Subject: Foldable camera quadcopter for our toy range

Hello,

We want to add a small foldable camera quadcopter to our range. It is for teenagers and adults who fly for the first time, indoors and on calm days outside. They carry it in a bag, unfold it by hand without tools and watch its picture on a phone. We plan 100,000 a year. It is a cheap product, and the shelf price decides the sale.

Folded, with everything on it, it must go into a pouch of 150 x 105 x 55 mm. In flight it may span at most 330 mm over the turning rotors, either way. We aim at 150 g ready to fly. It must never reach 250 g, or our customers lose the lightest legal class.

It runs on a single 3.7 V lithium cell, like our other toys, and we allow an average of 25 W in the air. It should fly for 10 minutes. The owner must be able to swap the battery without tools, and charge it from any USB-C lead.

The camera must look level ahead and straight down, and be moved in flight from the handset. The craft should hold its place indoors when the sticks are let go, and notice a wall about a metre off, ahead and to both sides. Beginners crash, so it has to survive falls of a metre onto a wooden floor. The arms must stay where the user puts them, with the motors at full power too.

We are a plastics toy factory with our own toolroom. Our moulds don't fill edges thinner than 0.5 mm. Assembly is by hand on a line, with screwdrivers and soldering irons.

Kind regards,
Product management

**Design reasoning**

**What the brief asks of the structure**

The pouch, the 10 minutes and the 150 g pull against each other. Large rotors save power but have to fold away. I size the loads for 166 g, my estimate of the sum of the pieces. Hover then takes 0.166 x 9.81 / 4 = 0.41 N per rotor.

**Design decisions**

1. **Rotors of 114 mm, motors 180 mm apart across and 136 mm fore and aft.**
   - The discs span 294 x 250 mm. Ideal hover power is about 6.6 W (1.63 N on four discs of 0.0102 m²).
   - Rotors of 76 mm would need half as much again, since ideal power goes with 1/diameter.
   - Rotors of 150 mm would fill the 330 mm across, but would overlap fore and aft, where the motors stand 136 mm apart.

2. **Direct-drive brushless motors, size 1503, 3,800 rpm per volt.**
   - Small brushed motors cost less, but need gears, which are more pieces to fit and to strip in a crash.
   - Unloaded speed is 3,800 x 3.7 = 14,000 rpm. I expect hover near 8,000 and full power near 11,000 rpm, so full thrust is (11/8)² = 1.9 times the weight.
   - At half the ideal efficiency a rotor takes 3.3 W, or 4 mN m at hover and 7.5 mN m at full speed. The motor gives 5 mN m lasting and 9 mN m peak.

3. **Arms that fold at two levels.**
   - Each arm reaches 77 to 78 mm, but the pivots of one side are only 61.5 mm apart. At one level the two arms would have to cross through each other.
   - Hinges at the ends of the body would not avoid that, as two arms need 155 mm and the body is 125 mm long. They would also compete with the camera mount, 45 mm wide, and the battery door.
   - So the rear motors stand 22.6 mm lower. The rear arms fold forward first, under the front ones, and the front arms then fold back. Each turns 111°.
   - The front arms stand on long legs and the rear ones on short feet.

4. **A hinge with a sprung detent and a hollow journal.**
   - A hinge clamped by a screw would loosen with use. Here an 8.2 mm journal turns in an 8.4 mm socket of the deck, and an acetal disc keeps it in.
   - At each end of the travel one of the disc's two lobes drops into the notch of a moulded tab, preloaded by 0.3 mm. The arm's flanks stop on the hull.
   - I estimate 70 to 80 mN m of hold with the arms open, against the motor's 9 mN m peak.
   - A curved washer lifts the knuckle against the deck and takes out the rattle.
   - Three 0.8 mm motor leads make a bundle of 1.7 mm, which passes the journal's 2.3 mm bore. Folding only twists them.

5. **A body of hull, deck and canopy.**
   - With two shells alone, the canopy would hold the hinges, and the motor leads would have to be soldered blind. The deck holds all four hinges, so the line solders with the top open.
   - The deck steps over the battery and carries the main board above it.

6. **Free-swinging blades of glass-filled nylon.**
   - Each pivots 4.4 mm from the motor's axis, swings back when it hits something, and lies along its arm when folded. Spin throws it straight.
   - The trailing edge is 0.5 mm, the least that the moulds fill. A finer edge would be more efficient.
   - A 0.7 g blade with its centre 26 mm out pulls with about 24 N at 11,000 rpm. So its shoulder screw is of hardened steel, and the 2.6 mm shoulder seats on the motor's cap.

7. **A cased 1.5 Ah cell that slides out at the tail.**
   - It stores 1.5 x 3.7 = 5.55 Wh. Ten minutes at 25 W take 4.2 Wh.
   - Full power draws about 15 A. The cell is rated 25 x 1.5 = 37.5 A and the plug 20 A.
   - The case holds its own USB-C charger of 0.5 A. With the cell at 3.4 V this turns (5 − 3.4) x 0.5 = 0.8 W into heat, so the rails under the board keep away from the chip.
   - Chamfered top edges let the case in one way up only.

8. **A camera head tilted by a 2 g servo inside it.**
   - A 6 g head with its weight 5 mm off the axis needs 0.3 mN m. The servo gives 8 mN m lasting.
   - The head turns on hollow trunnions between two cheeks, from level to 90° down.

9. **Sensing without satellite reception.**
   - A camera in the belly watches the ground for drift, and a barometer holds the height.
   - Infrared emitters and receivers look ahead and to both sides. The front emitter shines through a closed sleeve, so that its receiver sees only the echo.
   - The main board sits on four silicone grommets, to keep rotor vibration from its gyro.

**Making**

- Shells, deck, arms, covers, camera housing and battery case: moulded ABS. It is tough and cheap, and takes thread-forming screws. Most walls are 1 to 1.4 mm. Hull and canopy need side cores for the openings in their upright walls.
- Front arm: one moulding serves left and right, and so does the rear one.
- Lenses: moulded polycarbonate, heat-staked under the canopy.
- Pivot discs: moulded acetal, which slides well on ABS.
- Blade screws: headed, thread-rolled, hardened and plated.
- Grommets: pressed silicone. Pads and cell guard: die-cut sheet.
- Circuit boards: FR4, assembled by reflow.
- Bought: motors, servo, cameras, video module, cell, connectors, switch, spring washers, spacers and 49 small screws.

**Assembly and service**

1. Stake the lenses, then fit the button.
2. Screw each motor into its arm, lay the leads up the journal and close the cover.
3. Put the arms into the deck from below and screw on the discs.
4. Fit belly camera, battery plug, nose parts and video module into the hull. Then screw on the camera head and plug in both cameras.
5. Lay the washers on the hull's lugs, lower the deck and screw it down.
6. Fit lights and main board, and solder the motor and battery leads from above. The signal plugs have 5, 4, 3 and 2 poles, so none fits a wrong socket.
7. Close the canopy with four screws from below.
8. Screw on the blades, each hand to its motors, and slide in the battery.

The owner swaps the battery by its latch. A blade comes off with one screw.

**Check against the brief**

| Target | Verdict |
|---|---|
| Pouch 150 x 105 x 55 mm | Met: 135 x 94 x 49 mm, blades laid back |
| 330 mm over the rotors | Met: 294 x 250 mm |
| 150 g | Missed: about 166 g by estimate, to be weighed. Thinner shells or a smaller cell would save weight but cost toughness or flying time: may it stay at 166 g? Release waits for your answer. |
| Below 250 g | Met on that estimate |
| One 3.7 V cell | Met |
| 25 W average, 10 minutes | To be tested; hover estimated at 5 A, or 18.5 W |
| Battery swap, USB-C | Swap met; charging from every kind of lead to be tested |
| Camera level to straight down | Met: 90° |
| Tilt from the handset, picture on a phone | Not shown: the craft has the servo, radio and Wi-Fi module, but handset and phone app aren't in the model yet and have to be settled before release |
| Unfolding by hand | Met by estimate: about 80 mN m of hold yields to about 1 N at the motor, 77 mm out |
| Holding its place, walls at a metre | To be tested |
| Arms stay put at full power | To be tested |
| Falls of a metre | To be tested, at half tilt too |
| 100,000 a year | To be tested: the moulded pieces suit it, but the battery case needs an ultrasonic welder, and the line's time isn't worked out. Your line has no welder, and release waits for your choice: will you buy one, or have the packs closed outside? |
| Cheap product | Not costed: pieces, moulds and line time have to be priced before release |

In the middle of its tilt the camera head clears a flat floor by 2.3 mm. The belly bumpers, 1.4 mm up, are 0.9 mm below it there. With legs, feet and bumpers 2 mm shorter, the head would clear the floor by only 0.3 mm and hang 1.1 mm below the bumpers, and beginners crash at any tilt.

One weak spot stays open. The rear rotors pass under the front arms with a few tenths of a millimetre to spare, and under the front hinges with about a tenth. Moulding tolerances can use that up, so they must be added up first, and the rear pods lowered if the blades can touch.

Weak spots that I accept:
- A full charge takes more than three hours (1.5 Ah at 0.5 A, and less toward the end).
- Nothing looks backward.

design.py (build123d, millimetres) builds the pieces and their assembly, and ends with product, the parts list, where each made piece names the folder of its shop programs. Its other words: bodies: what moves as one, the first standing still; joins: how the copies of a body hold; joints: a tree, each at 0 in the pose drawn; after: joints that move first; holds_by: the pair that keeps a setting, or hand, or load; flexible: thin and springy; stops: copies that meet at the end of a range; followers: pushed along until they touch; cables: drawn only; order: each copy with the way it comes from, and how far; show: about six seconds of the product at work; comes_out: pulls right out; limbs: a latch, tab or flap that bends as part of its piece; yearly: how many are made in a year; spec: the ratings, loads, sizes and flows of such a product; drives: what moves each axis; balances: it walks, flies, swims or balances. Part 1 of 3:

FILE: design.py
"""Folding brushless camera quadcopter. The nose points to -y, +x is the drone's left."""
import functools
import math

from build123d import *


DRAFT = 1.0
WALL = 1.2
GAP = 0.15  # between mouldings that nest
GROUND = -2  # the floor, in the levels that the pieces are drawn at
COVE, THIN_COVE, RIB_COVE = 0.6, 0.5, 0.3  # radius in the inside corners of walls, of the thinner walls, and at the roots of ribs

# Thread-forming screws of 1.4 mm: pilot, clearance hole, boss and the well for the head
PILOT_D, CLEAR_D, BOSS_D, WELL_D = 1.1, 1.7, 3.2, 3.2

# Skeleton: x of the motors; for each pair of arms the pivot, the motor's y and the level of the pod's rim
TRACK = 90
PIVOT = {"front": (21.5, -33), "rear": (22.8, 28.5)}
MOTOR_Y = {"front": -68, "rear": 68}
POD_RIM = {"front": 35.4, "rear": 12.8}
FOLD = 111
FOLD_WAY = {"front": 1, "rear": -1}
REACH = {end: math.hypot(TRACK - x, MOTOR_Y[end] - y) for end, (x, y) in PIVOT.items()}
SWEEP = {end: math.degrees(math.atan2(MOTOR_Y[end] - y, TRACK - x)) for end, (x, y) in PIVOT.items()}

# The seam between hull and canopy, and the lugs under the knuckles
RIM = {"front": 33, "rear": 14.2}
NOSE_RIM = 29.4
SEAM = [(-95, NOSE_RIM), (-63.6, NOSE_RIM), (-63, RIM["front"]), (-15, RIM["front"]), (-13, RIM["rear"]), (60, RIM["rear"])]  # y, z
LUG = {"front": (24.5, 26.5), "rear": (4.3, 5.8)}  # underside, top
LUG_D, LUG_PIN_D, LUG_PIN_H = 14.8, 4, 2.1
REAR_LUG = [(12, 14.2), (18, 14.2), (23.8, 18, 5), (28.9, 26.4, 6), (28.9, 32.4, 5), (25.4, 37.6, 6), (18.4, 40.8), (12, 40.8)]

# Canopy: half of its plan at the front rim (x, y, corner radius)
CANOPY_PLAN = [(0, -80.4, 8), (5.4, -79.2, 6), (15.7, -72.4), (15.9, -76.4), (24.7, -68.4, 5), (28, -46, 40), (28.3, -29.3, 2), (18.5, -16, 1), (18.3, 41.6, 2), (0, 42.6, 40)]
# Its roof: y, the crown's z, then x and z of the spine's edge, the ridge, the valley, the fender's crest and the shoulder
ROOF = [
    (-86, 29.0, 1.3, 28.9, 3.6, 28.7, 15.0, 24.0, 16.6, 23.6, 18.5, 22.4),
    (-78, 37.7, 1.5, 37.6, 6.0, 36.9, 15.2, 33.8, 16.8, 33.6, 19.5, 31.9),
    (-73, 40.5, 1.6, 40.4, 9.0, 39.7, 15.3, 38.0, 16.9, 38.4, 21.0, 36.5),
    (-66, 42.7, 1.7, 42.6, 12.0, 42.0, 15.6, 40.7, 17.4, 42.0, 23.0, 40.8),
    (-56, 44.4, 1.7, 44.3, 15.0, 43.8, 17.4, 42.9, 19.2, 44.2, 25.0, 43.6),
    (-45, 45.6, 1.7, 45.5, 16.8, 44.9, 19.4, 44.0, 21.4, 45.0, 26.3, 44.3),
    (-30, 46.7, 1.7, 46.6, 15.4, 45.4, 19.5, 44.0, 22.0, 44.1, 27.0, 43.2),
    (-18, 46.3, 1.7, 46.2, 13.6, 45.0, 17.9, 42.0, 21.0, 41.9, 27.0, 41.0),
    (-6, 44.9, 1.7, 44.85, 12.4, 43.8, 17.1, 39.8, 20.0, 39.7, 27.0, 38.4),
    (8, 43.0, 1.7, 42.95, 11.5, 42.0, 15.6, 38.5, 20.0, 37.9, 27.0, 36.2),
    (24, 40.1, 1.7, 40.05, 11.0, 39.4, 13.4, 37.6, 20.0, 36.0, 27.0, 33.7),
    (48, 34.0, 1.7, 33.95, 10.6, 33.8, 12.4, 33.0, 20.0, 32.0, 27.0, 30.0)]
SPINE_STEP = [(-86, 0.1), (-74, 0.25), (-60, 0.55), (-34, 0.7), (-16, 0.3), (48, 0.1)]  # y, and how far the spine stands proud
RIDGE_STEP, STEP_RUN = 0.55, 0.7
ROOF_BULGE = [0, 0.2, 0, 0.1, 0.12, 0.3]  # of the strips between those lines
ROOF_T = 1.35  # measured upright
# Where no lens lies in the corner between roof and wall it is rounded: by corner of the plan, shares of the wall that follows it
ROOF_COVES = {5: (0.4, 0.55, 0.75, 0.97), 6: (0.02, 0.12, 0.24, 0.36, 0.5, 0.62, 0.76, 0.9), 7: (0.42, 0.5, 0.6, 0.7, 0.85, 0.98), 8: (0.05, 0.3, 0.37, 0.41, 0.65, 0.87, 0.91, 1.01)}
SPONSON = [(10, 14.2), (18, 14.2), (21.6, 15.6, 2), (28.2, 16, 3), (29.5, 24, 12), (29.5, 31.5, 5), (25.4, 37.6, 6), (18.4, 40.8), (10, 40.8)]
SPONSON_TOP, SPONSON_EDGE = 22, 0.8
SPONSON_BLEND = [(24, SPONSON_TOP, 9), (16, 25.9)]  # x, z: its top sweeps up into the flank
NOSTRIL = [(3.4, -67, 1.3), (10.4, -63.8, 7), (15.1, -48, 0.8), (3.2, -50.2, 0.8)]
NOSTRIL_DEEP, NOSTRIL_RAMP = 0.15, 3.6  # at its rear edge, and the slope of its floor
GRILLE = [(15.5, 25), (15.1, 36.2), (4, 34.2), (0, 33.9)]  # half of it: x, z
EYE = [(17.5, -72.8, 0.3), (22.3, -67.2, 9), (24.5, -54.8, 0.4), (20.6, -51, 0.4), (17.2, -59, 14)]
EYE_SLOT = [(24.7, -53.7, 0.4), (25, -51.4, 0.4), (21.1, -47.6, 0.4), (20.8, -49.9, 0.4)]
EYE_STEP = (0.4, 3.4)
STRIPE = [(-1.1, -78.2, 0.8), (1.1, -78.2, 0.8), (0.9, -29.5, 0.7), (-0.9, -29.5, 0.7)]
GILLS = [(14.8, 16.9, -16.6), (13.9, 16.8, -11.2), (13.1, 16.5, -5.4), (12.4, 15.9, 0.6)]  # x, x, and y of the front edge
GILL_L, GILL_RAKE = 3.9, 0.7
VENT = [(2.7, 6.2, 0.4), (7.1, 10, 0.4), (7.3, 33, 0.4), (3.1, 34.6, 0.4)]
VENT_SUNK, SLATS, SLAT_RAKE = 0.2, range(4, 23, 6), 13  # grooves run aslant over the lens in each vent
# Fine lines in the roof: from the centre lens to the button, and along each side of the cabin with a hook at its front
CREASE = [(0, -28.4), (0, -13.6)]
PANEL_LINES = [[(13.7, -46.4), (11.9, -27, 80), (10.9, -6, 80), (9.7, 24)], [(14.6, -46.2), (17.2, -41.6, 14), (18.4, -35)]]
LINE_W, LINE_DEEP = 0.5, 0.25
BUTTON_Y, BUTTON_D, BUTTON_TOP, BUTTON_SEAT = -8.4, 8.4, 45.5, 36.6
BUTTON_LASH = 0.4  # the button rests on the switch, this far under the long collar that guides it
BUTTON_FLANGE, BUTTON_FOOT, BUTTON_EAR, BUTTON_DROP = 1, 3.4, 8.2, 0.7  # its ear slides on a boss behind it, whose screw keeps it in the canopy
BUTTON_SCREW = (0, BUTTON_Y + BUTTON_EAR, BUTTON_SEAT - BUTTON_FLANGE - BUTTON_DROP)
TAIL_VENTS, TAIL_VENT = range(-9, 10, 3), (1.4, 25.5, 32)  # each x; width, z, z. The main board's warm air leaves here
DECK_RIBS = {"front": (23.4, -23.6, 36), "rear": (28.2, 21, 0)}  # root in the wall, and angle: they hold the deck down beside its sockets
SIDE_PORT = (0, 24.6)  # y, z of the tube that a side emitter shines through
SIDE_PORT_D, SIDE_PORT_BORE, SIDE_PORT_X = 4.8, 3, 21
SIDE_WINDOW = (-7.8, -3.6, 27.1, 29.7, 1)  # y, y, z, z, corner: its echo comes in here, behind the shoulder
# Flanges under the lenses and the studs that are staked over them
FLANGE = {"centre": [(-1.9, -78.6, 0.5), (1.9, -78.6, 0.5), (1.9, -26, 0.5), (-1.9, -26, 0.5)],
          "eye": [(17.3, -73.1, 0.3), (22.9, -67.6, 5), (26.6, -43, 0.6), (21, -38.6, 1), (18.6, -50, 4), (15.8, -59, 6)],
          "tail": [(13.2, -17.8, 1), (17.15, -17, 0.5), (17.1, 7, 1), (8.8, 15, 2), (8.8, 35.8, 1), (2, 35.8, 1), (1.6, 4.6, 1), (9.5, 3, 2)]}
STUDS = {"centre": [(3, -72.8), (-3, -38)], "eye": [(18, -50)], "tail": [(9.6, 3.4), (9.4, 24)]}
FLANGE_T, LENS_PROUD, STUD_D, STUD_TAIL, STUD_HEAD = 1.5, 0.1, 1.4, 3, (2.8, 0.7)

# Lower hull: the tub, and the tray under the canopy's shoulders
TUB = [(0, -53.5), (18.5, -53.5, 3.5), (18.5, 41.8, 3.5), (0, 42.8)]
BELLY, CHINE, CHINE_IN = 4, 8, 2.6
TRAY = [(0, -79.6), (7, -79.4), (15.9, -76.4, 3), (24.7, -68.4, 5), (28, -46, 40), (28.2, -35), (0, -35)]
TRAY_ROOM = [(0, -77.9), (5, -76.7), (15.6, -70.1), (19, -71.8, 0.6), (23.5, -67.8, 3.8), (26.8, -46, 39), (27, -36), (0, -36)]
TRAY_FLOOR = 26.7
LIP = [(0, -80.6), (7.2, -81.4), (15.4, -78.6, 6), (25.9, -69, 2), (26.2, -63.8), (0, -63.8)]
LIP_T = 1.8
CHIN = [(0, -82.2), (4, -81.4), (6.6, -78.6), (0, -75)]
WINDOW_EDGE = ((27.9, -41.1), -40, 4)  # the foot of that edge of a front arm's pocket, the bevel's angle in plan, and its lean
EAR = (14, 22.6, -54.3, -47, 14.6)  # x, x, y, y, underside
HEEL = [(15, 14.2), (18, 14.2), (19.25, 14.8), (19.25, 31), (27.2, 31), (27.2, 34.9), (25.4, 37.6, 6), (18.4, 40.8), (15, 40.8)]  # the wall round a rear knuckle
PILLAR = [(15.7, -28.6), (18, -28.6), (18, -19.5), (17.5, -19.5)]  # it stops a folded front arm
RAILS = (-16, 2, 19)  # y of the ribs that guide the battery
SHELL_SCREWS = {"front": (10.5, -48.4), "rear": (19.2, 37.5)}
EYE_PROP = (19.6, -68.3)  # a post that backs the eye lens against a finger
DECK_SCREW = (22.5, -44.6)
DOWELS = {"front": (23.6, -48.6, 2), "rear": (22.2, 36.55, 1.4)}  # x, y, diameter: they set the deck's sockets over the hull's pins
SEAM_TONGUES = (-9, 9)  # y of the deck's ribs that keep hull and canopy flush at the waist
BUMPER_D, BUMPER_Z = 5.8, -0.6  # round the front screw wells: a hard landing ends on these before the camera touches, at any tilt
CABLE_GATE = (-5, 5, 8.9, 23.6)  # x, x, z, z in the tub's front wall, open over the whole swing of the camera's leads
BELLY_VENTS = [(x, -45, -31) for x in (-12.4, -9.8, -7.2, 7.2, 9.8, 12.4)]

# Nose trim
TRIM = [(0, -77.7), (5, -76.5), (15.2, -70.2)]  # its front face in plan
TRIM_T, TRIM_TOP = 1.3, [(0, 34.8), (15.2, 37)]
NOSE_PORT_Y, NOSE_PORT_Z, NOSE_PORT_D, NOSE_PORT_BORE = -80.9, 31.1, 4.8, 2.6
STRUT = [(3.2, 33.9), (4.4, 33.9), (7.3, 29.6), (6.1, 29.6)]
NOSE_WINDOW = (6.7, 11.6, 26, 32.6, 0.6)  # x, x, z, z, corner; under each fin: the echo comes in on the right, air on the left
RECEIVER_AT = (-8, 30.8)  # x, z of its lens
EMITTER_SLEEVE = (5.9, 4.1, 6)  # outside, bore and depth, for a domed 3 mm LED
FIN = [(6.4, 31.7), (14.9, 33.7), (14.9, 34.7), (6.4, 32.9)]

# Deck
DECK_T, SADDLE, SADDLE_T, SADDLE_W = 1.7, 21.5, 1.1, 16.7
DECK_FRONT = [(0, -65.5), (23.5, -65.5, 1), (26.6, -46, 30), (26.9, -29.8, 1), (19.6, -19.9), (17.6, -19.9), (17.6, -24), (0, -24)]
DECK_END, RISER_LEAN = 39.8, 0.8
SHROUD = (12.3, 3.7, 1)  # x of its back, half its width, wall: it keeps a side emitter's light out of the body
JOURNAL_D, SOCKET_D, WIRE_BORE = 8.2, 8.4, 2.3
WASHER_D, WASHER_T, WASHER_H, WASHER_FREE = 8, 0.2, 0.43, 0.7  # the curved washer that lifts a knuckle against the deck with about 11 N; heights fitted and free
DISC_D, DISC_T, DISC_SCREW, DISC_PLAY = 10.2, 1.4, 2.7, 0.2
REGISTER, FLAT_HEAD_D = 0.6, 2.5  # the disc reaches so far down over its journal; its screws lie flush, under the leads
# The detent: one of the disc's two lobes lies in the notch of a tapered tab of the deck, which is drawn into it by its preload.
# It holds an arm open and folded against the motor's torque
TAB_L = {"front": 15, "rear": 11.3}  # a front tab is held at its foot only, and is longer for it
TAB_ROOT, TAB_T, TAB_H, TAB_OFF, TAB_TIP, TAB_GAP, TAB_TRAVEL = 2, 1.65, 6.4, 5.6, 2.6, 0.25, 0.85
TAB_RIB_L, TAB_RIB_END, TAB_ARCH = 4, 2, 1.2  # a front tab runs on into a rib: its length and the height of its end; the radius under the tab's root
TAB_FLARE = (0.6, 0.5, 3, 6)  # toward that rib it widens: by how much, between which distances from the root, in what radius
TAB_LIFT = DECK_T + TAB_GAP  # the tab stands over the deck, so that the socket is a closed ring
LOBE_R, LOBE_NOSE, LOBE_FLANK, NOTCH_FLANK, TAB_PRELOAD = 6.4, 0.45, 62, 55, 0.3
TAB_ROOM = {"front": (-8.9, 3.8), "rear": (-9.4, 7)}  # x and y of the far corner of its window; the rear motors' leads pass behind its tip

# Arms, along their own x from the pivot
ARM_W, ARM_WALL, BEAM_WALL, ARM_EDGE, KNUCKLE_D, FLARE = 7.4, 1.1, 1.4, 1.5, 12, [(2, 5.3), (13, 3.7)]
POD_D, POD_H, POD_SEAT, POD_FLOOR = 17.4, 8.8, 2.8, 1.2
END_PLAY = 0.15
KNUCKLE_GAP = {"front": 0.35, "rear": 0.5}  # in the hull's pocket; it clears what is left of the arm's gate
ARM_TOP = {"front": [(20.5, RIM["front"] - END_PLAY), (26, 34.6), (REACH["front"] - 11.4, 37.1)],
           "rear": [(20, RIM["rear"] - END_PLAY), (25, 14.9), (REACH["rear"] - 11.4, 15)]}
ARM_UNDER = {"front": [(13, 26.9), (19.5, 24.4), (42, 24.6), (REACH["front"] - 10, POD_RIM["front"] - POD_H)],
             "rear": [(6.4, 6.2), (9, 8), (21, 8), (27.5, 4), (REACH["rear"] - 10, POD_RIM["rear"] - POD_H + 0.1)]}
COVER_T = 1.1
NECK = {"front": 19, "rear": 26}  # up to here the zigzag rib is as deep as the arm, but for a groove for the leads
RIB_T, RIB_PITCH, LEAD_ROOM = 1.05, 5, 2.3  # the leads run between cover and ribs
BAY_CORNER, BAY_END, BOSS_SIDE = 0.85, 9.3, 1.4  # radius between rib and wall; from the last bay to the motor; from the root screw to the leads' groove
KNUCKLE_RIBS = (90, 180, 270)  # they back the cover against the spring washer
SOLE_T, SOLE_FROM, LEDGE_D = 2, -3.5, 13.6  # under a pod the cover is thicker, and seats on a ledge
ROOT_SCREW, POD_SCREW = (10.5, 0.9), (2.1, 5.6)  # of the cover
# Leg and foot: level, middle along the arm from the motor, length and width
LEG = {"front": [(27.2, 2.7, 9.8, 5.6), (GROUND, 2.5, 4.4, 3.4)], "rear": [(4.6, 4.6, 5.6, 4.4), (GROUND, 5.45, 3.6, 3.4)]}
LEG_SOLE = {"front": 2, "rear": -0.4}  # its level, under the hollow

# Motor 1503, from its mounting face
BELL_D, BELL_LOW, BELL_TOP, CAP_D, CAP_T = 17.2, 3.2, 9.1, 15, 2
MOTOR_BASE_D, MOTOR_BASE_T, MOTOR_PCD, MOTOR_M, MOTOR_PITCH, SHAFT_D = 14.6, 2, 9, 1.6, 0.35, 1.5
BLADE_SPAN, THREAD_MOUTH, HUB = 8.8, 0.4, (4.4, 3)
# Blade: x from its pivot, y and z of the leading edge, y and z of the trailing edge, thickness
ROOT_D, ROOT_H, BLADE_BORE, BLADE_PLAY = 5.5, 4.9, 2.8, 0.1
BLADE = [(0.6, 1.8, 3.4, -1.7, 1.6, 1.3), (4, 3.6, 4.2, -3, 1.0, 1.2), (10, 5.7, 4.8, -5.7, 0.5, 1.05), (17, 5.7, 4.8, -7.3, 0.1, 1.0),
         (26, 4.6, 4.5, -7.6, 0.6, 0.95), (36, 3.3, 4.0, -6.7, 1.4, 0.9), (46, 2.1, 3.6, -4.7, 2.2, 0.85), (52.5, 1.2, 3.4, -2.7, 2.7, 0.85)]
CAMBER = 0.035
BLADE_NOSE = (1.2, 0.16)  # length of the round nose, and its upright bit, where the mould parts
BLADE_TAIL = (1, 0.84, 0.5)  # length of the tail's taper, and its thickness before and after. A finer edge doesn't fill
PIN_HEAD_D, PIN_HEAD_H, PIN_D, PIN_L, PIN_THREAD = 3.6, 1.1, 2.6, 3.8, 2  # the blade screw

BLADE_SWING = (-108, 125)  # from radial, until a counter-clockwise blade meets the hub or the other root
PARK = 8  # folded blades lie this far outboard of their arm

# The four corners: side, pair of arms, turning sense, and as drawn the bell's angle and each blade's angle from radial
CORNERS = {"front left": (1, "front", -1, 180, (44, 41)), "front right": (-1, "front", 1, -64, (19, 11)),
           "rear left": (1, "rear", 1, 214, (119, 104)), "rear right": (-1, "rear", -1, 202, (-14, -13))}

# Camera head, about its tilt axis
TILT_AT, TILT = (0, -68, 12.9), 90
HEAD_FRONT = [(9.3, -10, 1.8), (9.7, -0.5, 10), (12.2, 7, 1.4), (9.4, 10, 1.4)]  # half of it: x, z
HEAD_FACE, HEAD_BACK, HEAD_WALL, FACE_T, FACE_EDGE = 8.5, 12.6, 1.1, 1.5, 0.6
PANES = [[(-7.6, -8.4, 0.8), (7.6, -8.4, 0.8), (7.8, -2, 0.8), (0, 0.9, 0.8), (-7.8, -2, 0.8)],
         *([(s * 0.9, 2.8, 0.7), (s * 8.3, 0.1, 0.7), (s * 10.3, 6.6, 0.7), (s * 8.6, 8.4, 0.7), (s * 0.9, 8.4, 0.7)] for s in (1, -1))]
PLATE_T, LENS_Z, LENS_D, LENS_RING, DUMMY_AT, DUMMY_D = 1, -4.2, 5, 7.2, (6, 5), 4.8
HEAD_SCREW, HEAD_SEAT = (6.4, 6.1), 1  # x, z; y of the bosses' ends
PLATE_FLAT = 10.1  # x of a flat on the lens plate's left corner, which leaves room in the shell for what is left of its gate
HEAD_RIB = (4.5, 5.6)  # x, x; under the servo
COLLAR_D, COLLAR_X, TRUNNION_D, TRUNNION_BORE = 10.4, 13.2, 7, 4.9
CHEEK_D, CHEEK_IN, CHEEK_OUT, CHEEK_WALL, CHEEK_CAP_D = 15.6, 16.4, 22.4, 1.1, 13.8
CAP_LEAD_IN = 0.1
CHEEK_END = EAR[2] - TILT_AT[1]
CHEEK_ARM = [(0, -2.8), (11.4, -2.8, 1.5), (CHEEK_END, 1), (CHEEK_END, 9.8), (8, 9.8, 3), (0, 6.4)]  # y, z
CHEEK_SCREW, CHEEK_HOLE, CHEEK_OVAL = (19.5, 3.9), 2.9, (1.9, 6.3)  # x, z; the z between which its mouth is drawn out
CHEEK_TONGUE = (18, 21, 8, 9.1)  # x, x, z, z
SERVO = (-6, 8, -3.1, 10.4, 3.1)  # x, x, y, y, half its height
SPLINE_D, SPLINE_FLAT, SPLINE_END = 2.6, 0.9, 12.2
MODULE_W, MODULE_T, MODULE_BARREL = 8, 2.4, 1.6  # camera module
MODULE_NOSE = (3.7, 0.6, 1)  # across, height, corner

# Battery
PACK = (14.5, -22, 50.4, 5.35, 21.35)  # half its width, y, y, z, z
PACK_WALL, PACK_SEAM, PACK_GAP = 1, 13.4, 0.25
PACK_KEY, PACK_NOSE = 1.5, 1  # chamfers: round the lid, which alone fits the door's top corners, and under the nose
WELD_RIDGE = (0.5, 0.25)  # width and height of the energy director on the lid's rim
CELL = (13, -7, 49, 8.35, 19.35)  # 11 x 26 x 54, and 2 for its protection board
GUARD = (25, 55.6, 0.5, 1)  # width, length, thickness and corner of the sheet under the cell, which shuts off the latch
BULKHEAD = (-9.7, -8.5, 4.2)  # y, y, and half the gap for the cell's leads: it takes the plug's push from the board, and the cell in a crash
LATCH_W, LATCH_ROOT, LATCH_GRIP, LATCH_SLIT = 10.6, 28.5, 43.2, 1
LATCH_T, LATCH_LIFT, LATCH_TRAVEL = 1.6, 6, 2.2  # it frees at about 4 N; degrees, and at its tip, until it meets the lid's stop
NOTCH_LEAN = 0.055  # of the sides of the gap over the latch, where the halves of the mould shut
BARB_Y, BARB_L, BARB_H, BARB_PLAY = 39.9, 2.6, 0.85, 0.35
CHARGER = (13.3, -20.8, -9.8, 11, 0.8)  # half its width, y, y, underside, thickness
CHARGER_RAILS = (0, 9.5)  # x: between the socket's pins and under the USB-C receptacle, away from the hot charger chip
THERMISTOR_PAD = (-8.8, -11.1)
LAMP_AT, LAMP_HOLE = (-3.3, -13.2), 1.6
PLUG_W, PLUG_H, PLUG_L, PLUG_KEY, BLADE_PITCH = 10, 5, 6, 1, 5
USB_MOUTH = (9.4, 3.7)  # for a USB-C receptacle, 8.94 x 3.26
PAD, PAD_CORNER = (22, 44, 1.5), 2
END_PAD, END_PAD_CORNER = (8, 10, 2), 1

# Boards and modules
BOARD = (16.3, -22, 38, 26, 1)  # half its width, y, y, underside, thickness
BOARD_NOTCH = (12.8, 32.8)  # x, y: the rear motors' leads come up past its corners
BOARD_HOLES = [(s * x, y) for x, y in ((10.2, -6), (9.4, 34.9)) for s in (1, -1)]
BOARD_HOLE_D, GROMMET_D, GROMMET_LIP = 3.2, 4.6, 0.9
SPACER_D, SPACER_BORE, SPACER_L = 2, 1.5, 2.5  # a board screw seats on it, and its washer head squeezes the grommet by a tenth
WASHER_HEAD = (4.2, 0.3)
BRIDGE_Y, PHASE_X, PHASE_PITCH = {"front": -14.9, "rear": 25.6}, 14.8, 4
MOTOR_PADS = {end: [(PHASE_X, y + k * PHASE_PITCH) for k in (-1, 0, 1)] for end, y in BRIDGE_Y.items()}
BATTERY_PADS = [(s * BLADE_PITCH / 2, -19.8) for s in (1, -1)]
PLUGS = {"video": (-4, -3), "infrared": (4.4, -3), "servo": (-4.1, 2.9), "lights": (4.1, 2.9)}  # JST SH, 1 mm pitch, of 5, 4, 3 and 2 poles: each lead fits one socket only
SOCKET_H = 2.9
BARO_AT, FOAM, FOAM_CORNER = (12.4, 10.6), (6, 3), 0.6  # under the board; the open-cell foam is stuck to the deck, and only leans on the sensor
ANTENNA_AT = (10.4, 15)
SWITCH, SWITCH_H, SWITCH_KNOB, SWITCH_TRAVEL = (4.2, 3.2), 1.9, 0.6, 0.25
STRIP, STRIP_PAD = (18, 4.6, 0.8), (0.9, 7.3)
STRIPS_AT = [(0, -52), (19.8, -56.4), (-19.8, -56.4)]
NOSE_BOARD = (27.2, 9, 0.8, -66.2)  # width, height, thickness, y of its back
NOSE_PAD_PITCH, NOSE_PAD_X, NOSE_PAD_Z = 1.6, 5.4, 2.2
NOSE_PADS = [(NOSE_PAD_X + NOSE_PAD_PITCH * (k - 1.5), NOSE_PAD_Z) for k in range(4)]
VIDEO = (15, -45, -27, 18, 0.8)  # half its width, y, y, underside, thickness
VIDEO_HOLES = [(12.6, -29.3), (-12.6, -29.3)]
VIDEO_SOCKETS = {"lead": (-5.4, -32, 7, 4, SOCKET_H), "front": (0, -43, 7, 3, 1), "flow": (-13, -38, 3, 7, 1)}  # x, y, size; all on top
FLOW_AT, FLOW_SEAT = (0, -38), 6.3


# ---------------------------------------------------------------- shapes that many pieces are built from

SIDE_VIEW = Plane.YZ  # draws (y, z), rises along +x
FRONT_VIEW = Plane.XZ  # draws (x, z), rises along -y


def both(half):
    """A whole outline from its half at +x."""
    return [*half, *((-x, *rest) for x, *rest in half[::-1] if x)]


def flipped(points, side=-1):
    return [(side * x, *rest) for x, *rest in points]


def shifted(points, dx, dy):
    return [(x + dx, y + dy, *rest) for x, y, *rest in points]


def turned(points, angle, about=(0, 0)):
    c, s = math.cos(math.radians(angle)), math.sin(math.radians(angle))
    return [(about[0] + x * c - y * s, about[1] + x * s + y * c, *rest) for x, y, *rest in points]


def oblong(x0, x1, y0, y1, r=0):
    return [(x0, y0, r), (x1, y0, r), (x1, y1, r), (x0, y1, r)]


def outline(points, grow=0.0, z=0.0):
    """A closed wire through corners (x, y, radius), moved outward by grow."""
    spots = [Vector(p[0], p[1], z) for p in points]
    hand = math.copysign(1, sum(a.cross(b).Z for a, b in zip(spots, spots[1:] + spots[:1])))
    corners = []
    for k, (spot, point) in enumerate(zip(spots, points)):
        come, go = (spot - spots[k - 1]).normalized(), (spots[(k + 1) % len(spots)] - spot).normalized()
        if abs(bend := come.cross(go).Z) < 1e-9:
            continue
        tip = spot + Vector(come.Y + go.Y, -come.X - go.X) * (hand * grow / (1 + come.dot(go)))
        if len(point) < 3 or not point[2]:
            corners.append([tip])
            continue
        r, half = max(point[2] + grow * math.copysign(1, bend * hand), 0.2), math.acos(come.dot(go)) / 2
        corners.append([tip - come * r * math.tan(half), tip + (go - come).normalized() * r * (1 / math.cos(half) - 1), tip + go * r * math.tan(half)])
    edges = []
    for this, after in zip(corners, corners[1:] + corners[:1]):
        edges += [Edge.make_three_point_arc(*this)] if len(this) > 1 else []
        edges.append(Edge.make_line(this[-1], after[0]))
    return Wire(edges)


def prism(points, z0, z1, grow=0.0, draft=0.0, true_at=None, on=Plane.XY):
    """An outline raised from z0 to z1. It narrows toward z1 by the draft, and has its own size at z0 or at true_at."""
    if not draft:
        return on * Solid.extrude(Face(outline(points, grow, z0)), Vector(0, 0, z1 - z0))
    slope = math.copysign(1, z1 - z0) * math.tan(math.radians(draft))
    return on * Solid.make_loft([outline(points, grow - slope * (z - (z0 if true_at is None else true_at)), z) for z in (z0, z1)], True)


def post(x, y, z0, z1, d, draft=0.0, on=Plane.XY):
    """A pin or hole of diameter d at z0, which narrows toward z1 by the draft."""
    foot = Plane((x, y, z0), x_dir=(1, 0, 0), z_dir=(0, 0, z1 - z0))
    tall = abs(z1 - z0)
    return on * (Solid.make_cone(d / 2, d / 2 - tall * math.tan(math.radians(draft)), tall, foot) if draft else Solid.make_cylinder(d / 2, tall, foot))


def footed(x, y, floor, top, d):
    """A drafted post of diameter d that rises from a floor with a radius round its foot."""
    shape = post(x, y, floor, top, d, DRAFT) + post(x, y, floor - 0.3, floor, d + 2 * RIB_COVE + 0.1)
    return shape.solid().fillet(RIB_COVE, inside_corners(shape))


def pilot(x, y, mouth, floor):
    """A blind hole for a thread-forming screw, with the least draft."""
    return post(x, y, mouth, floor, PILOT_D + abs(floor - mouth) * math.tan(math.radians(0.6)), 0.6)


def dowel(x, y, z0, z1, d, chamfer):
    """A pin with a chamfered tip at z1. It has diameter d behind the chamfer, and the least draft from there to its foot."""
    neck = z1 - math.copysign(chamfer, z1 - z0)
    rings = ((d / 2 + abs(neck - z0) * math.tan(math.radians(0.6)), z0), (d / 2, neck), (d / 2 - 0.7 * chamfer, z1))
    return Solid.make_loft([Wire.make_circle(r, Plane((x, y, z))) for r, z in rings], True)


def block(x0, x1, y0, y1, z0, z1):
    return prism(oblong(x0, x1, y0, y1), z0, z1)


def inside_corners(shape, where=lambda spot: True, hand=1):
    """The sharp inside edges of a shape, or those whose middle lies in a given place."""
    meeting = {}
    for face in shape.faces():
        for edge in face.edges():
            meeting.setdefault(edge, []).append(face)
    turn = lambda edge, one, other: one.normal_at(edge @ 0.5).cross(other.normal_at(edge @ 0.5)).dot(edge % 0.5)
    return [edge for edge, faces in meeting.items() if len(faces) == 2 and where(edge @ 0.5) and hand * turn(edge, *faces) < -0.4]


def coved(core, where, radius=COVE):
    """The core of a hollow with its edges rounded, so that it leaves a radius where the walls meet."""
    return core.solid().fillet(radius, inside_corners(core.solid(), where, -1))


def under(line, reach=60, drop=0.0, on=SIDE_VIEW):
    """All that lies below a line of the side view."""
    return prism([*((u, z - drop) for u, z in line), (line[-1][0], -40), (line[0][0], -40)], -reach, reach, on=on)


def level(line, u):
    """The height of such a line at u."""
    (u0, z0), (u1, z1) = next(pair for pair in zip(line, line[1:]) if pair[1][0] >= u)
    return z0 + (z1 - z0) * (u - u0) / (u1 - u0)


def between(rows, at):
    """The row at this place, on curves that pass through the given rows and never overshoot them."""
    rates = [[(v - u) / (b[0] - a[0]) for u, v in zip(a, b)] for a, b in zip(rows, rows[1:])]
    slopes = [rates[0], *([2 * p * q / (p + q) if p * q > 0 else 0 for p, q in zip(a, b)] for a, b in zip(rates, rates[1:])), rates[-1]]
    k = min(sum(row[0] <= at for row in rows[1:]), len(rows) - 2)
    step = rows[k + 1][0] - rows[k][0]
    t = (at - rows[k][0]) / step
    return [(1 + 2 * t) * (1 - t) ** 2 * a + t * (1 - t) ** 2 * step * p + t * t * (3 - 2 * t) * b + t * t * (t - 1) * step * q
            for a, b, p, q in zip(rows[k], rows[k + 1], slopes[k], slopes[k + 1])]


def evenly(rows, count):
    return [between(rows, rows[0][0] + (rows[-1][0] - rows[0][0]) * k / (count - 1)) for k in range(count)]


def bow(a, b, rise):
    """A shallow curve from a to b that stands above its chord by rise."""
    return Edge.make_bezier(a, (a + b) / 2 + Vector(0, 0, 2 * rise), b)


def chain(*spots):
    return [Edge.make_line(a, b) for a, b in zip(spots, spots[1:])]


SIDES = (1, -1)

# ---------------------------------------------------------------- canopy, lenses and button


def roof_line(y):
    """The crown's z at y, and the creases (x, z) from the spine outward."""
    _, crown, *rails = between(ROOF, y)
    spine, ridge, *rest = zip(rails[::2], rails[1::2])
    return crown, [spine, (spine[0] + STEP_RUN, spine[1] - between(SPINE_STEP, y)[1]), ridge, (ridge[0] + STEP_RUN, ridge[1] - RIDGE_STEP), *rest]


@functools.cache
def roof_body():
    sections = []
    for y, *_ in evenly(ROOF, 24):
        crown, creases = roof_line(y)
        left = [Vector(x, y, z) for x, z in creases]
        skirt = [left[-1], Vector(38, y, left[-1].Z - 38 + left[-1].X), Vector(38, y, -5)]
        right, far = ([Vector(-p.X, y, p.Z) for p in half[::-1]] for half in (left, skirt))
        sections.append(Wire([bow(right[-1], left[0], crown - left[0].Z), *map(bow, left, left[1:], ROOF_BULGE), *chain(*skirt, *far), *map(bow, right, right[1:], ROOF_BULGE[::-1])]))
    return Solid.make_loft(sections)


def roof(drop=0.0):
    """All that lies under the canopy's top, lowered by drop."""
    return Pos(0, 0, -drop) * roof_body()


def roof_z(x, y):
    crown, creases = roof_line(y)
    return level([(0, crown), *creases], abs(x))


def nostril_floor(drop):
    y = NOSTRIL[2][1]
    return roof(NOSTRIL_DEEP + drop).rotate(Axis((0, y, roof_z(8, y)), (1, 0, 0)), NOSTRIL_RAMP)


def canopy_walls(wall):
    return prism(both(CANOPY_PLAN), 5, 60, -wall, DRAFT, RIM["front"])


def roof_cove(corner, shares, side):
    """The radius between roof and wall, inside the stretch of wall that starts at this corner of the plan. It has a section at each share of that stretch."""
    start, end = (Vector(side * x, y) for x, y, *_ in CANOPY_PLAN[corner:corner + 2])
    inward, up = (end - start).normalized().cross(Vector(0, 0, -side)), Vector(0, 0, 1)
    ceiling = lambda spot: roof_body().find_intersection_points(Axis((spot.X, spot.Y, 60), (0, 0, -1)))[0][0] - up * ROOF_T
    sections = []
    for share in shares:
        foot = start + (end - start) * share + inward * WALL
        apex = ceiling(foot + inward * (ceiling(foot).Z - RIM["front"]) * math.tan(math.radians(DRAFT)))
        slope = (ceiling(apex + inward * COVE) - apex).normalized()
        half = math.acos(-slope.Z) / 2
        reach, sunk = COVE / math.tan(half) + 0.1, 0.06  # its ends lie just inside wall and roof
        low, high = apex - up * reach - inward * sunk, apex + slope * reach + up * sunk
        middle = apex + (slope - up).normalized() * COVE * (1 / math.sin(half) - 1)
        sections.append(Wire([Edge.make_three_point_arc(low, middle, high), *chain(high, apex + (up - inward) * COVE, low)]))
    return Solid.make_loft(sections, True)


def sponson(side, wall):
    """The housing over a rear hinge, with its chamfered top."""
    plan, slope, top = flipped(SPONSON, side), math.tan(math.radians(DRAFT)), SPONSON_TOP - wall
    edge, crest = 0.2 if wall else SPONSON_EDGE, SPONSON_BLEND[-1][1]
    walls = Solid.make_loft([outline(plan, -wall - slope * (z - RIM["rear"]) - more, z) for z, more in ((5, 0), (top - edge, 0), (top + 3.2, edge + 3.2))], True)
    return walls & prism(flipped([(0, 0), (40, 0), (40, SPONSON_TOP), *SPONSON_BLEND, (0, crest)], side), 0, -50, -wall, on=FRONT_VIEW)


def windows(kind, side=1):
    """The openings that one lens fills."""
    shapes = {"centre": [STRIPE],
              "eye": [EYE, *(shifted(EYE_SLOT, EYE_STEP[0] * k, EYE_STEP[1] * k) for k in range(3))],
              "tail": [VENT, *([(x, y, 0.5), (far, y + GILL_RAKE, 0.5), (far - 0.2, y + GILL_RAKE + GILL_L, 0.5), (x - 0.3, y + GILL_L, 0.5)] for x, far, y in GILLS)]}[kind]
    return [flipped(shape, side) for shape in shapes]


def studs(kind, side=1):
    """Where a lens is staked: x, y and the level of the pad that the head bears on."""
    return [(side * x, y, round(roof_z(x, y) - ROOF_T - FLANGE_T - 0.8, 1)) for x, y in STUDS[kind]]


def fine_line(line):
    """A narrow strip along a line that runs fore and aft."""
    return prism([*shifted(line, LINE_W / 2, 0), *shifted(line, -LINE_W / 2, 0)[::-1]], 30, 50)


def button_bore(grow=0.0):
    return post(0, BUTTON_Y, BUTTON_SEAT, 50, BUTTON_D + 0.18 + 2 * grow, 0.6)


def side_holes(side):
    """The bore of a side emitter's tube, and the window for its echo."""
    return [post(*SIDE_PORT, side * 25, side * 16.8, SIDE_PORT_BORE + 0.1, 0.6, SIDE_VIEW), prism(oblong(*SIDE_WINDOW), side * 16.8, side * 20, on=SIDE_VIEW)]


def grille(y0=69, y1=95):
    return prism(both(GRILLE), y0, y1, on=FRONT_VIEW)


def tail_door(z0, z1):
    """The opening that the battery passes, wider at z0. Filled top corners turn away a battery that is upside down."""
    w, key = PACK[0] + PACK_GAP, PACK_KEY * (z1 > z0)
    return prism(both([(w + 0.8, z0), *([(w, z1 - key), (w - key, z1)] if key else [(w, z1)])]), -38.2, -70, on=FRONT_VIEW)


def tail_vents():
    width, z0, z1 = TAIL_VENT
    return [prism(oblong(x - width / 2, x + width / 2, z0, z1, 0.6), -40.4, -44, on=FRONT_VIEW) for x in TAIL_VENTS]


LENSES = [("centre", 1), ("eye", 1), ("eye", -1), ("tail", 1), ("tail", -1)]


def make_canopy(staked=True):
    with BuildPart() as canopy:
        add(canopy_walls(0) & roof())
        add([prism(flipped(NOSTRIL, s), 35, 50) - nostril_floor(0) for s in SIDES], mode=Mode.SUBTRACT)
        add([fine_line(line) - roof(LINE_DEEP) for line in (CREASE, *(flipped(line, s) for line in PANEL_LINES for s in SIDES))], mode=Mode.SUBTRACT)
        add([sponson(s, 0) for s in SIDES])
        add([post(*SIDE_PORT, s * 17.8, s * SIDE_PORT_X, SIDE_PORT_D + 0.1, DRAFT, SIDE_VIEW) for s in SIDES])
        room = (canopy_walls(WALL) & roof(ROOF_T)) - [prism(flipped(NOSTRIL, s), 35, 50, 1) - nostril_floor(ROOF_T + 0.05) for s in SIDES]
        add([room - [roof_cove(*run, s) for run in ROOF_COVES.items() for s in SIDES], *(sponson(s, WALL) for s in SIDES)], mode=Mode.SUBTRACT)
        add([under(SEAM), grille(), tail_door(8, SADDLE)], mode=Mode.SUBTRACT)
        # Bosses for the shell screws, the button's collar and boss, and the ribs over deck and infrared board
        (xf, yf), (xr, yr) = SHELL_SCREWS["front"], SHELL_SCREWS["rear"]
        add([post(s * xf, yf, roof_z(xf, yf) - 0.8, RIM["front"] + DECK_T, BOSS_D + 0.2, DRAFT) for s in SIDES])
        add([prism(flipped(oblong(xr - 1.6, xr + 1.6, yr - 1.6, yr + 1.9, 0.8), s), 26, RIM["rear"] + DECK_T, 0, 0.6, RIM["rear"] + DECK_T) & sponson(s, WALL / 2) for s in SIDES])
        collar = BUTTON_SEAT + BUTTON_LASH
        add([post(0, BUTTON_Y, collar, 50, BUTTON_D + 2, -0.6) & roof(0.7), post(*BUTTON_SCREW, 50, BOSS_D - 0.1, -0.6) & roof(0.7)])
        add(prism(oblong(-0.45, 0.45, BUTTON_Y, BUTTON_SCREW[1]), 50, collar, 0, 0.6, collar) & roof(0.7))
        add(pilot(*BUTTON_SCREW, roof_z(*BUTTON_SCREW[:2]) - 2), mode=Mode.SUBTRACT)
        add([prism(flipped(turned(oblong(-2.4, 0, -0.4, 0.4), angle, (x, y)), s), top, RIM[end] + DECK_T + 0.05, 0, 0.6, RIM[end] + DECK_T) & roof(0.7)
             for (end, (x, y, angle)), top in zip(DECK_RIBS.items(), (50, SPONSON_TOP - 0.9)) for s in SIDES])
        add(prism(oblong(-0.5, 0.5, NOSE_BOARD[3] - 2, NOSE_BOARD[3] + 1), TRAY_FLOOR + WALL + NOSE_BOARD[1] + 0.1, 50).moved(Pos(-3.6, 0)) & roof(0.7))
        add([pilot(s * xf, yf, RIM["front"] + DECK_T, roof_z(xf, yf) - 2) for s in SIDES], mode=Mode.SUBTRACT)
        add([pilot(s * xr, yr, RIM["rear"] + DECK_T, RIM["rear"] + DECK_T + 5) for s in SIDES], mode=Mode.SUBTRACT)
        add([*(prism(w, 30, 50) for lens in LENSES for w in windows(*lens)), button_bore()], mode=Mode.SUBTRACT)
        add([*side_holes(1), *side_holes(-1), *tail_vents()], mode=Mode.SUBTRACT)
        head_d, head_h = STUD_HEAD if staked else (STUD_D, STUD_TAIL)
        add([post(x, y, z, roof_z(x, y) - 0.7, STUD_D, -DRAFT) for lens in LENSES for x, y, z in studs(*lens)])
        add([post(x, y, z, z - head_h, head_d, DRAFT) for lens in LENSES for x, y, z in studs(*lens)])
    return canopy.part


def make_lens(kind, side=1):
    ceiling = ROOF_T + 0.03
    with BuildPart() as lens:
        add(prism(flipped(FLANGE[kind], side), 25, 50))
        add([post(x, y, 25, 50, STUD_D + 2.7) for x, y, z in studs(kind, side)])
        add(roof(ceiling), mode=Mode.INTERSECT)
        add([prism(w, 30, 50, -0.08) & roof(-LENS_PROUD) for w in windows(kind, side)])
        if kind == "tail":
            add(prism(flipped(VENT, side), 30, 50) - roof(VENT_SUNK), mode=Mode.SUBTRACT)
            add([prism(flipped([(8, y), (2, y + SLAT_RAKE), (2, y + SLAT_RAKE + 1.6), (8, y + 1.6)], side), 30, 50) - roof(VENT_SUNK + 0.35) for y in SLATS], mode=Mode.SUBTRACT)
        add(roof(ceiling + FLANGE_T), mode=Mode.SUBTRACT)
        add([post(x, y, z, 50, STUD_D + 2.5) & roof(ceiling + FLANGE_T / 2) for x, y, z in studs(kind, side)])
        add([post(x, y, 25, 50, STUD_D + 0.2) for x, y, z in studs(kind, side)], mode=Mode.SUBTRACT)
    return lens.part


BOARD_TOP = BOARD[3] + BOARD[4]
SWITCH_TOP = BOARD_TOP + SWITCH_H + SWITCH_KNOB


def cross(arm, half):
    return [corner for k in range(4) for corner in turned([(arm, -half), (arm, half), (half, half)], 90 * k)]


def make_button():
    r, crown, foot, low = BUTTON_D / 2 - 0.12, BUTTON_TOP - BUTTON_SEAT, SWITCH_TOP - BUTTON_SEAT, -BUTTON_FLANGE
    with BuildPart() as button:
        with BuildSketch(Plane.XZ):
            Polygon((0, crown), (r - 0.35, crown - 0.1), (r, crown - 0.4), (r + 0.09, 0), (r + 0.9, 0), (r + 0.9, low), (r - 0.9, low), (r - 1.01, crown - 1.2), (0, crown - 1.2), align=None)
        revolve(axis=Axis.Z)
        # The ear, and a stem of four ribs whose foot is wider than the switch's plunger
        add(prism([(2.8, r - 0.5), (2.8, BUTTON_EAR + 2.8, 2.7), (-2.8, BUTTON_EAR + 2.8, 2.7), (-2.8, r - 0.5)], low, 0))
        add(post(0, BUTTON_EAR, low, 0, BOSS_D + 0.2), mode=Mode.SUBTRACT)
        add(Solid.make_loft([outline(cross(arm, 0.55 + (z - foot) * 0.0105), 0, z) for arm, z in ((BUTTON_FOOT / 2, foot), (r - 0.6, low), (r - 0.6, crown - 1))], True))
    return button.part


# ---------------------------------------------------------------- lower hull, nose trim and deck

FLOOR = BELLY + WALL
TRAY_TOP = TRAY_FLOOR + WALL


def tub(wall):
    slope = math.tan(math.radians(DRAFT))
    rows = [(BELLY + wall, -CHINE_IN - wall * 0.55), (CHINE + wall * 0.3, slope * (CHINE - RIM["rear"]) - wall), (40, slope * (40 - RIM["rear"]) - wall)]
    return Solid.make_loft([outline(both(TUB), grow, z) for z, grow in rows], True)


def swing_room(end, side, grow=0.0, z0=None, draft=DRAFT):
    """What an arm sweeps above its lug. The flanks of this pocket stop the arm, open and folded."""
    way, start, z0 = FOLD_WAY[end], SWEEP[end], LUG[end][1] if z0 is None else z0
    flank = [*FLARE, (22, ARM_W / 2)]
    fan = [*turned([(x, -way * y) for x, y in flank], start), *turned([(26, 0)], start + way * FOLD / 2), *turned([(x, way * y) for x, y in flank[::-1]], start + way * FOLD)]
    x, y = PIVOT[end]
    return prism(flipped(shifted(fan, x, y), side), 40, z0, grow + 0.06, draft, LUG[end][1]) + post(side * x, y, z0, 40, KNUCKLE_D + 2 * (KNUCKLE_GAP[end] + grow), -draft)


def window_edge(side):
    """A bevel up the outer edge of a front arm's pocket. The mould's halves shut along it, and need it to lean."""
    (x, y), angle, lean = WINDOW_EDGE
    return prism(flipped(turned(oblong(-1.6, 24, 0, 12), angle, (x, y)), side), 40, LUG["front"][1], 0, lean, TRAY_FLOOR)


def chin_slot():
    return prism([(-7.7, 32), (7.7, 32), (6.2, TRAY_TOP), (-6.2, TRAY_TOP)], 74, 95, on=FRONT_VIEW)


def shell_wells():
    """x, y and the level of the seat of each screw that closes the body."""
    return [(s * x, y, RIM[end] - WALL) for end, (x, y) in SHELL_SCREWS.items() for s in SIDES]


PLUG_Y, PLUG_Z = PACK[1] - 0.05, CHARGER[3] + CHARGER[4]


def plug_flange(grow, top):
    """It drops into two slots of the hull, which take the push and pull of the battery."""
    half, back = PLUG_W / 2 + PLUG_KEY, PLUG_Y - PLUG_L
    return prism(oblong(-half, half, back, back + PLUG_KEY), PLUG_Z, top, grow)

def make_hull():
    x0, x1, y0, y1, low = EAR
    with BuildPart() as hull:
        add(tub(0))
        add(prism(both(TRAY), 40, TRAY_FLOOR, 0, DRAFT, RIM["front"]))
        add([prism(flipped(oblong(x0, x1, y0, y1, 0.6), s), TRAY_FLOOR + 0.5, low, 0, 0.6, TILT_AT[2] + CHEEK_SCREW[1]) for s in SIDES])
        fillet(inside_corners(hull.part, lambda spot: spot.Y < TRAY[-1][1] - 1), COVE)
        add(prism(both(LIP), NOSE_RIM, NOSE_RIM - LIP_T, 0, 15))
        add(prism(both(CHIN), TRAY_TOP, TRAY_FLOOR, 0, 15))
        add([prism(flipped(HEEL, s), LUG["rear"][1] - 0.4, 20, -0.05, DRAFT) for s in SIDES])
        add(prism(oblong(-LATCH_W / 2 - 3, LATCH_W / 2 + 3, BARB_Y - 1, TUB[-1][1] - 0.4, 1), FLOOR, BELLY, 0, 10))  # the sill that the battery's latch catches
        add([prism(flipped(REAR_LUG, s), *LUG["rear"][::-1], 0, 3) for s in SIDES])
        add([post(x, y, BELLY + 1.6, BUMPER_Z, BUMPER_D + 0.4, 2) for x, y, _ in shell_wells()[:2]])
        add([post(s * PIVOT["front"][0], PIVOT["front"][1], LUG["front"][1] + 1, LUG["front"][0], LUG_D, 8) for s in SIDES])
        fillet(inside_corners(hull.part, lambda spot: abs(spot.Z - LUG["front"][0]) < 0.01), COVE)
        # Inside: screw towers and bosses, the pillars that stop the folded front arms, rails, cradles and slots
        towers = [post(x, y, BELLY + 0.3, 45, WELL_D + 2.2 + (seat - BELLY) * 0.02, 0.6) + prism(oblong(x - 2, x + 2, TUB[0][1] + 0.6, y - 1), FLOOR - 0.4, 45, 0, 0.6, RIM["front"]) for x, y, seat in shell_wells()[:2]]
        rails = [prism(flipped(oblong(PACK[0] + PACK_GAP, 17.6, y - 0.6, y + 0.6), s), FLOOR - 0.4, 12, 0, 0.6, FLOOR) for s in SIDES for y in RAILS]
        tray_room = prism(both(TRAY_ROOM), 41, TRAY_TOP, 0, DRAFT, RIM["front"]) - [swing_room("front", s, 1.3, 20, -0.6) for s in SIDES]
        tray_room = coved(tray_room, lambda spot: abs(spot.X) > TRAY_ROOM[3][0] and spot.Z < 40)
        ear_rooms = [prism(flipped(oblong(x0 + 1.4, x1 - 1.1, y0 + 1.3, y1 - 1.2, 0.8), s), 30, low + 5.2, 0, DRAFT, TRAY_FLOOR) for s in SIDES]
        add([coved(tub(WALL) - towers - rails, lambda spot: spot.Z < 39), tray_room - towers, *(coved(room, lambda spot: spot.Z < TRAY_FLOOR) for room in ear_rooms)], mode=Mode.SUBTRACT)
        add([post(x, y, seat + WALL, BELLY + 0.3, WELL_D + 2.4, 0.6) for x, y, seat in shell_wells()[2:]])
        add([footed(s * DECK_SCREW[0], DECK_SCREW[1], TRAY_TOP, RIM["front"], BOSS_D + 0.2) for s in SIDES])
        add([prism(flipped(PILLAR, s), FLOOR - 0.4, 34, 0, 0.6, RIM["front"]) & tub(0.4) for s in SIDES])
        add([post(s * PIVOT["rear"][0], PIVOT["rear"][1], FLOOR - 0.4, 15, 2 * (PIVOT["rear"][0] - PACK[0] - PACK_GAP), 0.6) & tub(0.5) for s in SIDES])
        add([footed(x, y, FLOOR, VIDEO[3], BOSS_D + 0.4) for x, y in VIDEO_HOLES])
        add(prism(oblong(-MODULE_W / 2, MODULE_W / 2, FLOW_AT[1] - MODULE_W / 2, FLOW_AT[1] + MODULE_W / 2, 0.3), FLOOR - 0.3, FLOW_SEAT + 1.6, 1.4))
        side, wing, ahead, step = PLUG_W / 2 + 1.3, PLUG_W / 2 + PLUG_KEY + 1.1, PLUG_Y - PLUG_L - 1.3, PLUG_Y - PLUG_L + PLUG_KEY + 1.7
        add(prism(both([(wing, ahead, 0.4), (wing, step, 0.4), (side, step + wing - side, 0.8), (side, PLUG_Y, 0.4)]), FLOOR - 0.3, PLUG_Z + 3, 0, 0.6, PLUG_Z))
        fillet(inside_corners(hull.part, lambda spot: abs(spot.X) < wing + 0.2 and FLOW_AT[1] - MODULE_W < spot.Y < PLUG_Y + 1 and abs(spot.Z - FLOOR) < 0.01), THIN_COVE)
        add(prism(oblong(-MODULE_W / 2, MODULE_W / 2, FLOW_AT[1] - MODULE_W / 2, FLOW_AT[1] + MODULE_W / 2), FLOW_SEAT, 10, 0.1), mode=Mode.SUBTRACT)
        add([block(-PLUG_W / 2 - 0.1, PLUG_W / 2 + 0.1, PLUG_Y - PLUG_L - 0.1, PLUG_Y + 1, PLUG_Z, 20), plug_flange(0.1, 20),
             coved(prism(oblong(-PLUG_W / 2, PLUG_W / 2, PLUG_Y - PLUG_L + 0.4, PLUG_Y - 1.2), PLUG_Z + 1, FLOOR, -0.1, 0.6), lambda spot: spot.Z < PLUG_Z)], mode=Mode.SUBTRACT)
        w, _, t, back = NOSE_BOARD
        add([prism(flipped(oblong(w / 2 - 0.8, w / 2 + 1.2, back - t - 1.1, back + 1.1), s), TRAY_TOP - 0.3, TRAY_TOP + 2.9) for s in SIDES])
        add(block(-w / 2 - 0.1, w / 2 + 0.1, back - t - 0.1, back + 0.1, TRAY_TOP, 33), mode=Mode.SUBTRACT)
        add(block(-40, 40, -90, 55, 3, 42) - under(SEAM), mode=Mode.SUBTRACT)
        add([*(swing_room("front", s) for s in SIDES), *(coved(swing_room("rear", s), lambda spot: spot.Z < LUG["rear"][1] + 0.1, RIB_COVE) for s in SIDES), chin_slot(), tail_door(20, FLOOR)], mode=Mode.SUBTRACT)
        add([window_edge(s) for s in SIDES], mode=Mode.SUBTRACT)
        add([dowel(s * x, y, LUG[end][1] - 0.3, LUG[end][1] + LUG_PIN_H, LUG_PIN_D, 0.5) for end, (x, y) in PIVOT.items() for s in SIDES])
        x, y, d = DOWELS["front"]
        add([dowel(s * x, y, TRAY_TOP - 0.3, RIM["front"] + DECK_T - 0.1, d, 0.4) for s in SIDES])
        x, y, d = DOWELS["rear"]
        add([post(s * x, y, RIM["rear"] + 1, RIM["rear"] - 1.8, d + 0.16) for s in SIDES], mode=Mode.SUBTRACT)
        add([post(s * 4.6, level(TRIM, 4.6) + TRIM_T + 1.15, TRAY_TOP - 0.3, TRAY_TOP + 2.6, 1.8, DRAFT) for s in SIDES])
        add([footed(s * EYE_PROP[0], EYE_PROP[1], TRAY_TOP, 42, 2.4) & roof(ROOF_T + FLANGE_T + 0.25) for s in SIDES])
        add([post(x, y, BUMPER_Z - 0.4, seat, WELL_D + (seat - BUMPER_Z) * 0.021, 0.6) for x, y, seat in shell_wells()], mode=Mode.SUBTRACT)
        add([post(x, y, seat - 1, seat + 2, CLEAR_D) for x, y, seat in shell_wells()], mode=Mode.SUBTRACT)
        add([pilot(s * DECK_SCREW[0], DECK_SCREW[1], RIM["front"], RIM["front"] - 4.6) for s in SIDES], mode=Mode.SUBTRACT)
        add([pilot(x, y, VIDEO[3], VIDEO[3] - 5) for x, y in VIDEO_HOLES], mode=Mode.SUBTRACT)
        add([post(*FLOW_AT, 3, 9, LENS_D + 0.3), block(-LATCH_W / 2 - 0.3, LATCH_W / 2 + 0.3, BARB_Y - BARB_L - 0.5, BARB_Y + BARB_PLAY, 3, FLOOR + 0.1),
             *(prism(oblong(x - 0.6, x + 0.6, ya + 1, yb - 2, 0.5), 3, FLOOR + 0.5) for x, ya, yb in BELLY_VENTS)], mode=Mode.SUBTRACT)
        add(front_holes(), mode=Mode.SUBTRACT)
    return hull.part


def front_holes(grow=0.0):
    """The holes in the tub's front: the cheeks' screws and tongues, and the camera's leads."""
    face, z = -EAR[2] + 1, TILT_AT[2]
    x0, x1, z0, z1 = CHEEK_TONGUE
    return [*(post(s * CHEEK_SCREW[0], z + CHEEK_SCREW[1], face, face - 6 - grow, PILOT_D + 2 * grow, on=FRONT_VIEW) for s in SIDES),
            *(prism(flipped(oblong(x0, x1, z + z0, z + z1), s), face, face - 2.6, 0.1 + grow, on=FRONT_VIEW) for s in SIDES),
            prism(oblong(*CABLE_GATE, 1.5), face, face - 3.6, grow, on=FRONT_VIEW)]


def behind_trim(offset):
    """All that lies behind the nose trim's front face, moved back by offset."""
    (xa, ya), (xb, yb) = TRIM[-2:]
    return prism(both([*shifted([*TRIM[:-1], (25, ya + (yb - ya) * (25 - xa) / (xb - xa))], 0, offset), (25, -50)]), 15, 50)


def make_nose_trim():
    with BuildPart() as trim:
        add(prism(both([(TRIM[-1][0], TRAY_TOP), *TRIM_TOP[::-1]]), 60, 85, on=FRONT_VIEW) & behind_trim(0))
        add([prism(flipped(oblong(*NOSE_WINDOW), s), 70, 80, on=FRONT_VIEW) for s in SIDES], mode=Mode.SUBTRACT)
        add(post(0, NOSE_PORT_Z, 74, -NOSE_PORT_Y, NOSE_PORT_D + 0.2, DRAFT, FRONT_VIEW))
        add([prism(flipped(STRUT, s), 74, 80.1, 0, 0.6, 80.1, FRONT_VIEW) for s in SIDES])
        add([prism(flipped(FIN, s), 66, 82, 0, 0.6, 78, FRONT_VIEW) & behind_trim(-3.4) for s in SIDES])
        add([prism(flipped(oblong(2, 5.6, NOSE_PORT_Z - 0.5, NOSE_PORT_Z + 0.5), s), 74, 79, on=FRONT_VIEW) for s in SIDES])
        add(prism(oblong(-0.5, 0.5, TRAY_TOP, NOSE_PORT_Z - 1), 74, -NOSE_PORT_Y - 0.3, on=FRONT_VIEW))  # the web from the port down to the chin
        add(behind_trim(TRIM_T), mode=Mode.SUBTRACT)
        # The port goes on to the infrared board, so that no light reaches the receiver but the echo
        face = NOSE_BOARD[2] - NOSE_BOARD[3] + 0.05
        outside, bore, depth = EMITTER_SLEEVE
        add(post(0, NOSE_PORT_Z, -TRIM[0][1] - TRIM_T + 0.2, face, outside + 0.2, 0.6, FRONT_VIEW) & behind_trim(TRIM_T / 2))
        add([post(0, NOSE_PORT_Z, 85, 70, NOSE_PORT_BORE + 0.3, 0.6, FRONT_VIEW), post(0, NOSE_PORT_Z, face, face + depth, bore, 0.6, FRONT_VIEW)], mode=Mode.SUBTRACT)
    return trim.part


def vee(tip, flank, base):
    """A V that points toward -x, with the lobe's nose inside it reaching to tip: the x of its point, and half its width at base."""
    point = tip + LOBE_NOSE * (1 / math.cos(math.radians(flank)) - 1)
    return -point, (point - base) / math.tan(math.radians(flank))


def tab_outline(end, side):
    """The detent tab beside a socket: rooted ahead of it, with its notch toward the pivot and a ramp at its tip."""
    face, back, root, (point, half) = -TAB_OFF, -TAB_OFF - TAB_ROOT, -TAB_L[end], vee(LOBE_R - TAB_PRELOAD, NOTCH_FLANK, TAB_OFF)
    wider, near, far, radius = TAB_FLARE
    heel = {"front": [(back, root + far, radius), (back - wider, root + near, radius / 2), (back - wider, root - TAB_RIB_L, COVE), (face, root - TAB_RIB_L, COVE)],
            "rear": [(back, root), (back, root - 1), (face, root - 1)]}[end]
    plan = [(face, -half, 0.25), (point, 0, 0.35), (face, half, 0.25), (face, TAB_TIP - 1.2, 1), (face - 0.45, TAB_TIP), (face - TAB_T + 0.15, TAB_TIP), (face - TAB_T, 0), *heel]
    return flipped(shifted(plan, *PIVOT[end]), side)


def front_tab(side):
    """A front tab with its rib on the shelf, which falls away under the eye lens. The rib's foot and the corner under the tab's root are rounded."""
    (x, y), rim = PIVOT["front"], RIM["front"]
    root, tip, shelf, low = y - TAB_L["front"], y + TAB_TIP + 1, rim + DECK_T, rim + TAB_LIFT
    end, top = root - TAB_RIB_L, low + TAB_H
    over = [(end, shelf + TAB_RIB_END), (root, top), (end, top)]
    below = [(root, rim - 1), (root, low, TAB_ARCH), (tip, low), (tip, rim - 1)]
    with BuildPart() as tab:
        add(prism(tab_outline("front", side), rim, top, 0, 0.6, low))
        add(prism(flipped(oblong(x + TAB_ROOM["front"][0], x - TAB_OFF + COVE, end - COVE, root), side), rim, shelf))
        fillet(inside_corners(tab.part, lambda spot: abs(spot.Z - shelf) < 0.01), THIN_COVE)
        add([prism(view, 0, side * x, on=SIDE_VIEW) for view in (over, below)], mode=Mode.SUBTRACT)
    return tab.part


def tab_window(end, side, z0, z1, grow=0.0, draft=2.5):
    """The room that the tab bends in, between two levels above the deck's underside. It is narrowest at the tab's lower edge."""
    far, past = TAB_ROOM[end]
    return prism(flipped(shifted(oblong(far, TAB_GAP - TAB_OFF, -TAB_L[end], past), *PIVOT[end]), side), RIM[end] + z0, RIM[end] + z1, grow, draft, RIM[end] + TAB_LIFT)


CABLE_WELL = oblong(-8, 8, -32, -17, 1.5)
SADDLE_WINDOWS = [oblong(-7, 7, y, y + 19, 3) for y in (-11, 13)]
SHELF_WINDOWS = [flipped(oblong(4.4, 15, -63, -53, 2), s) for s in SIDES]
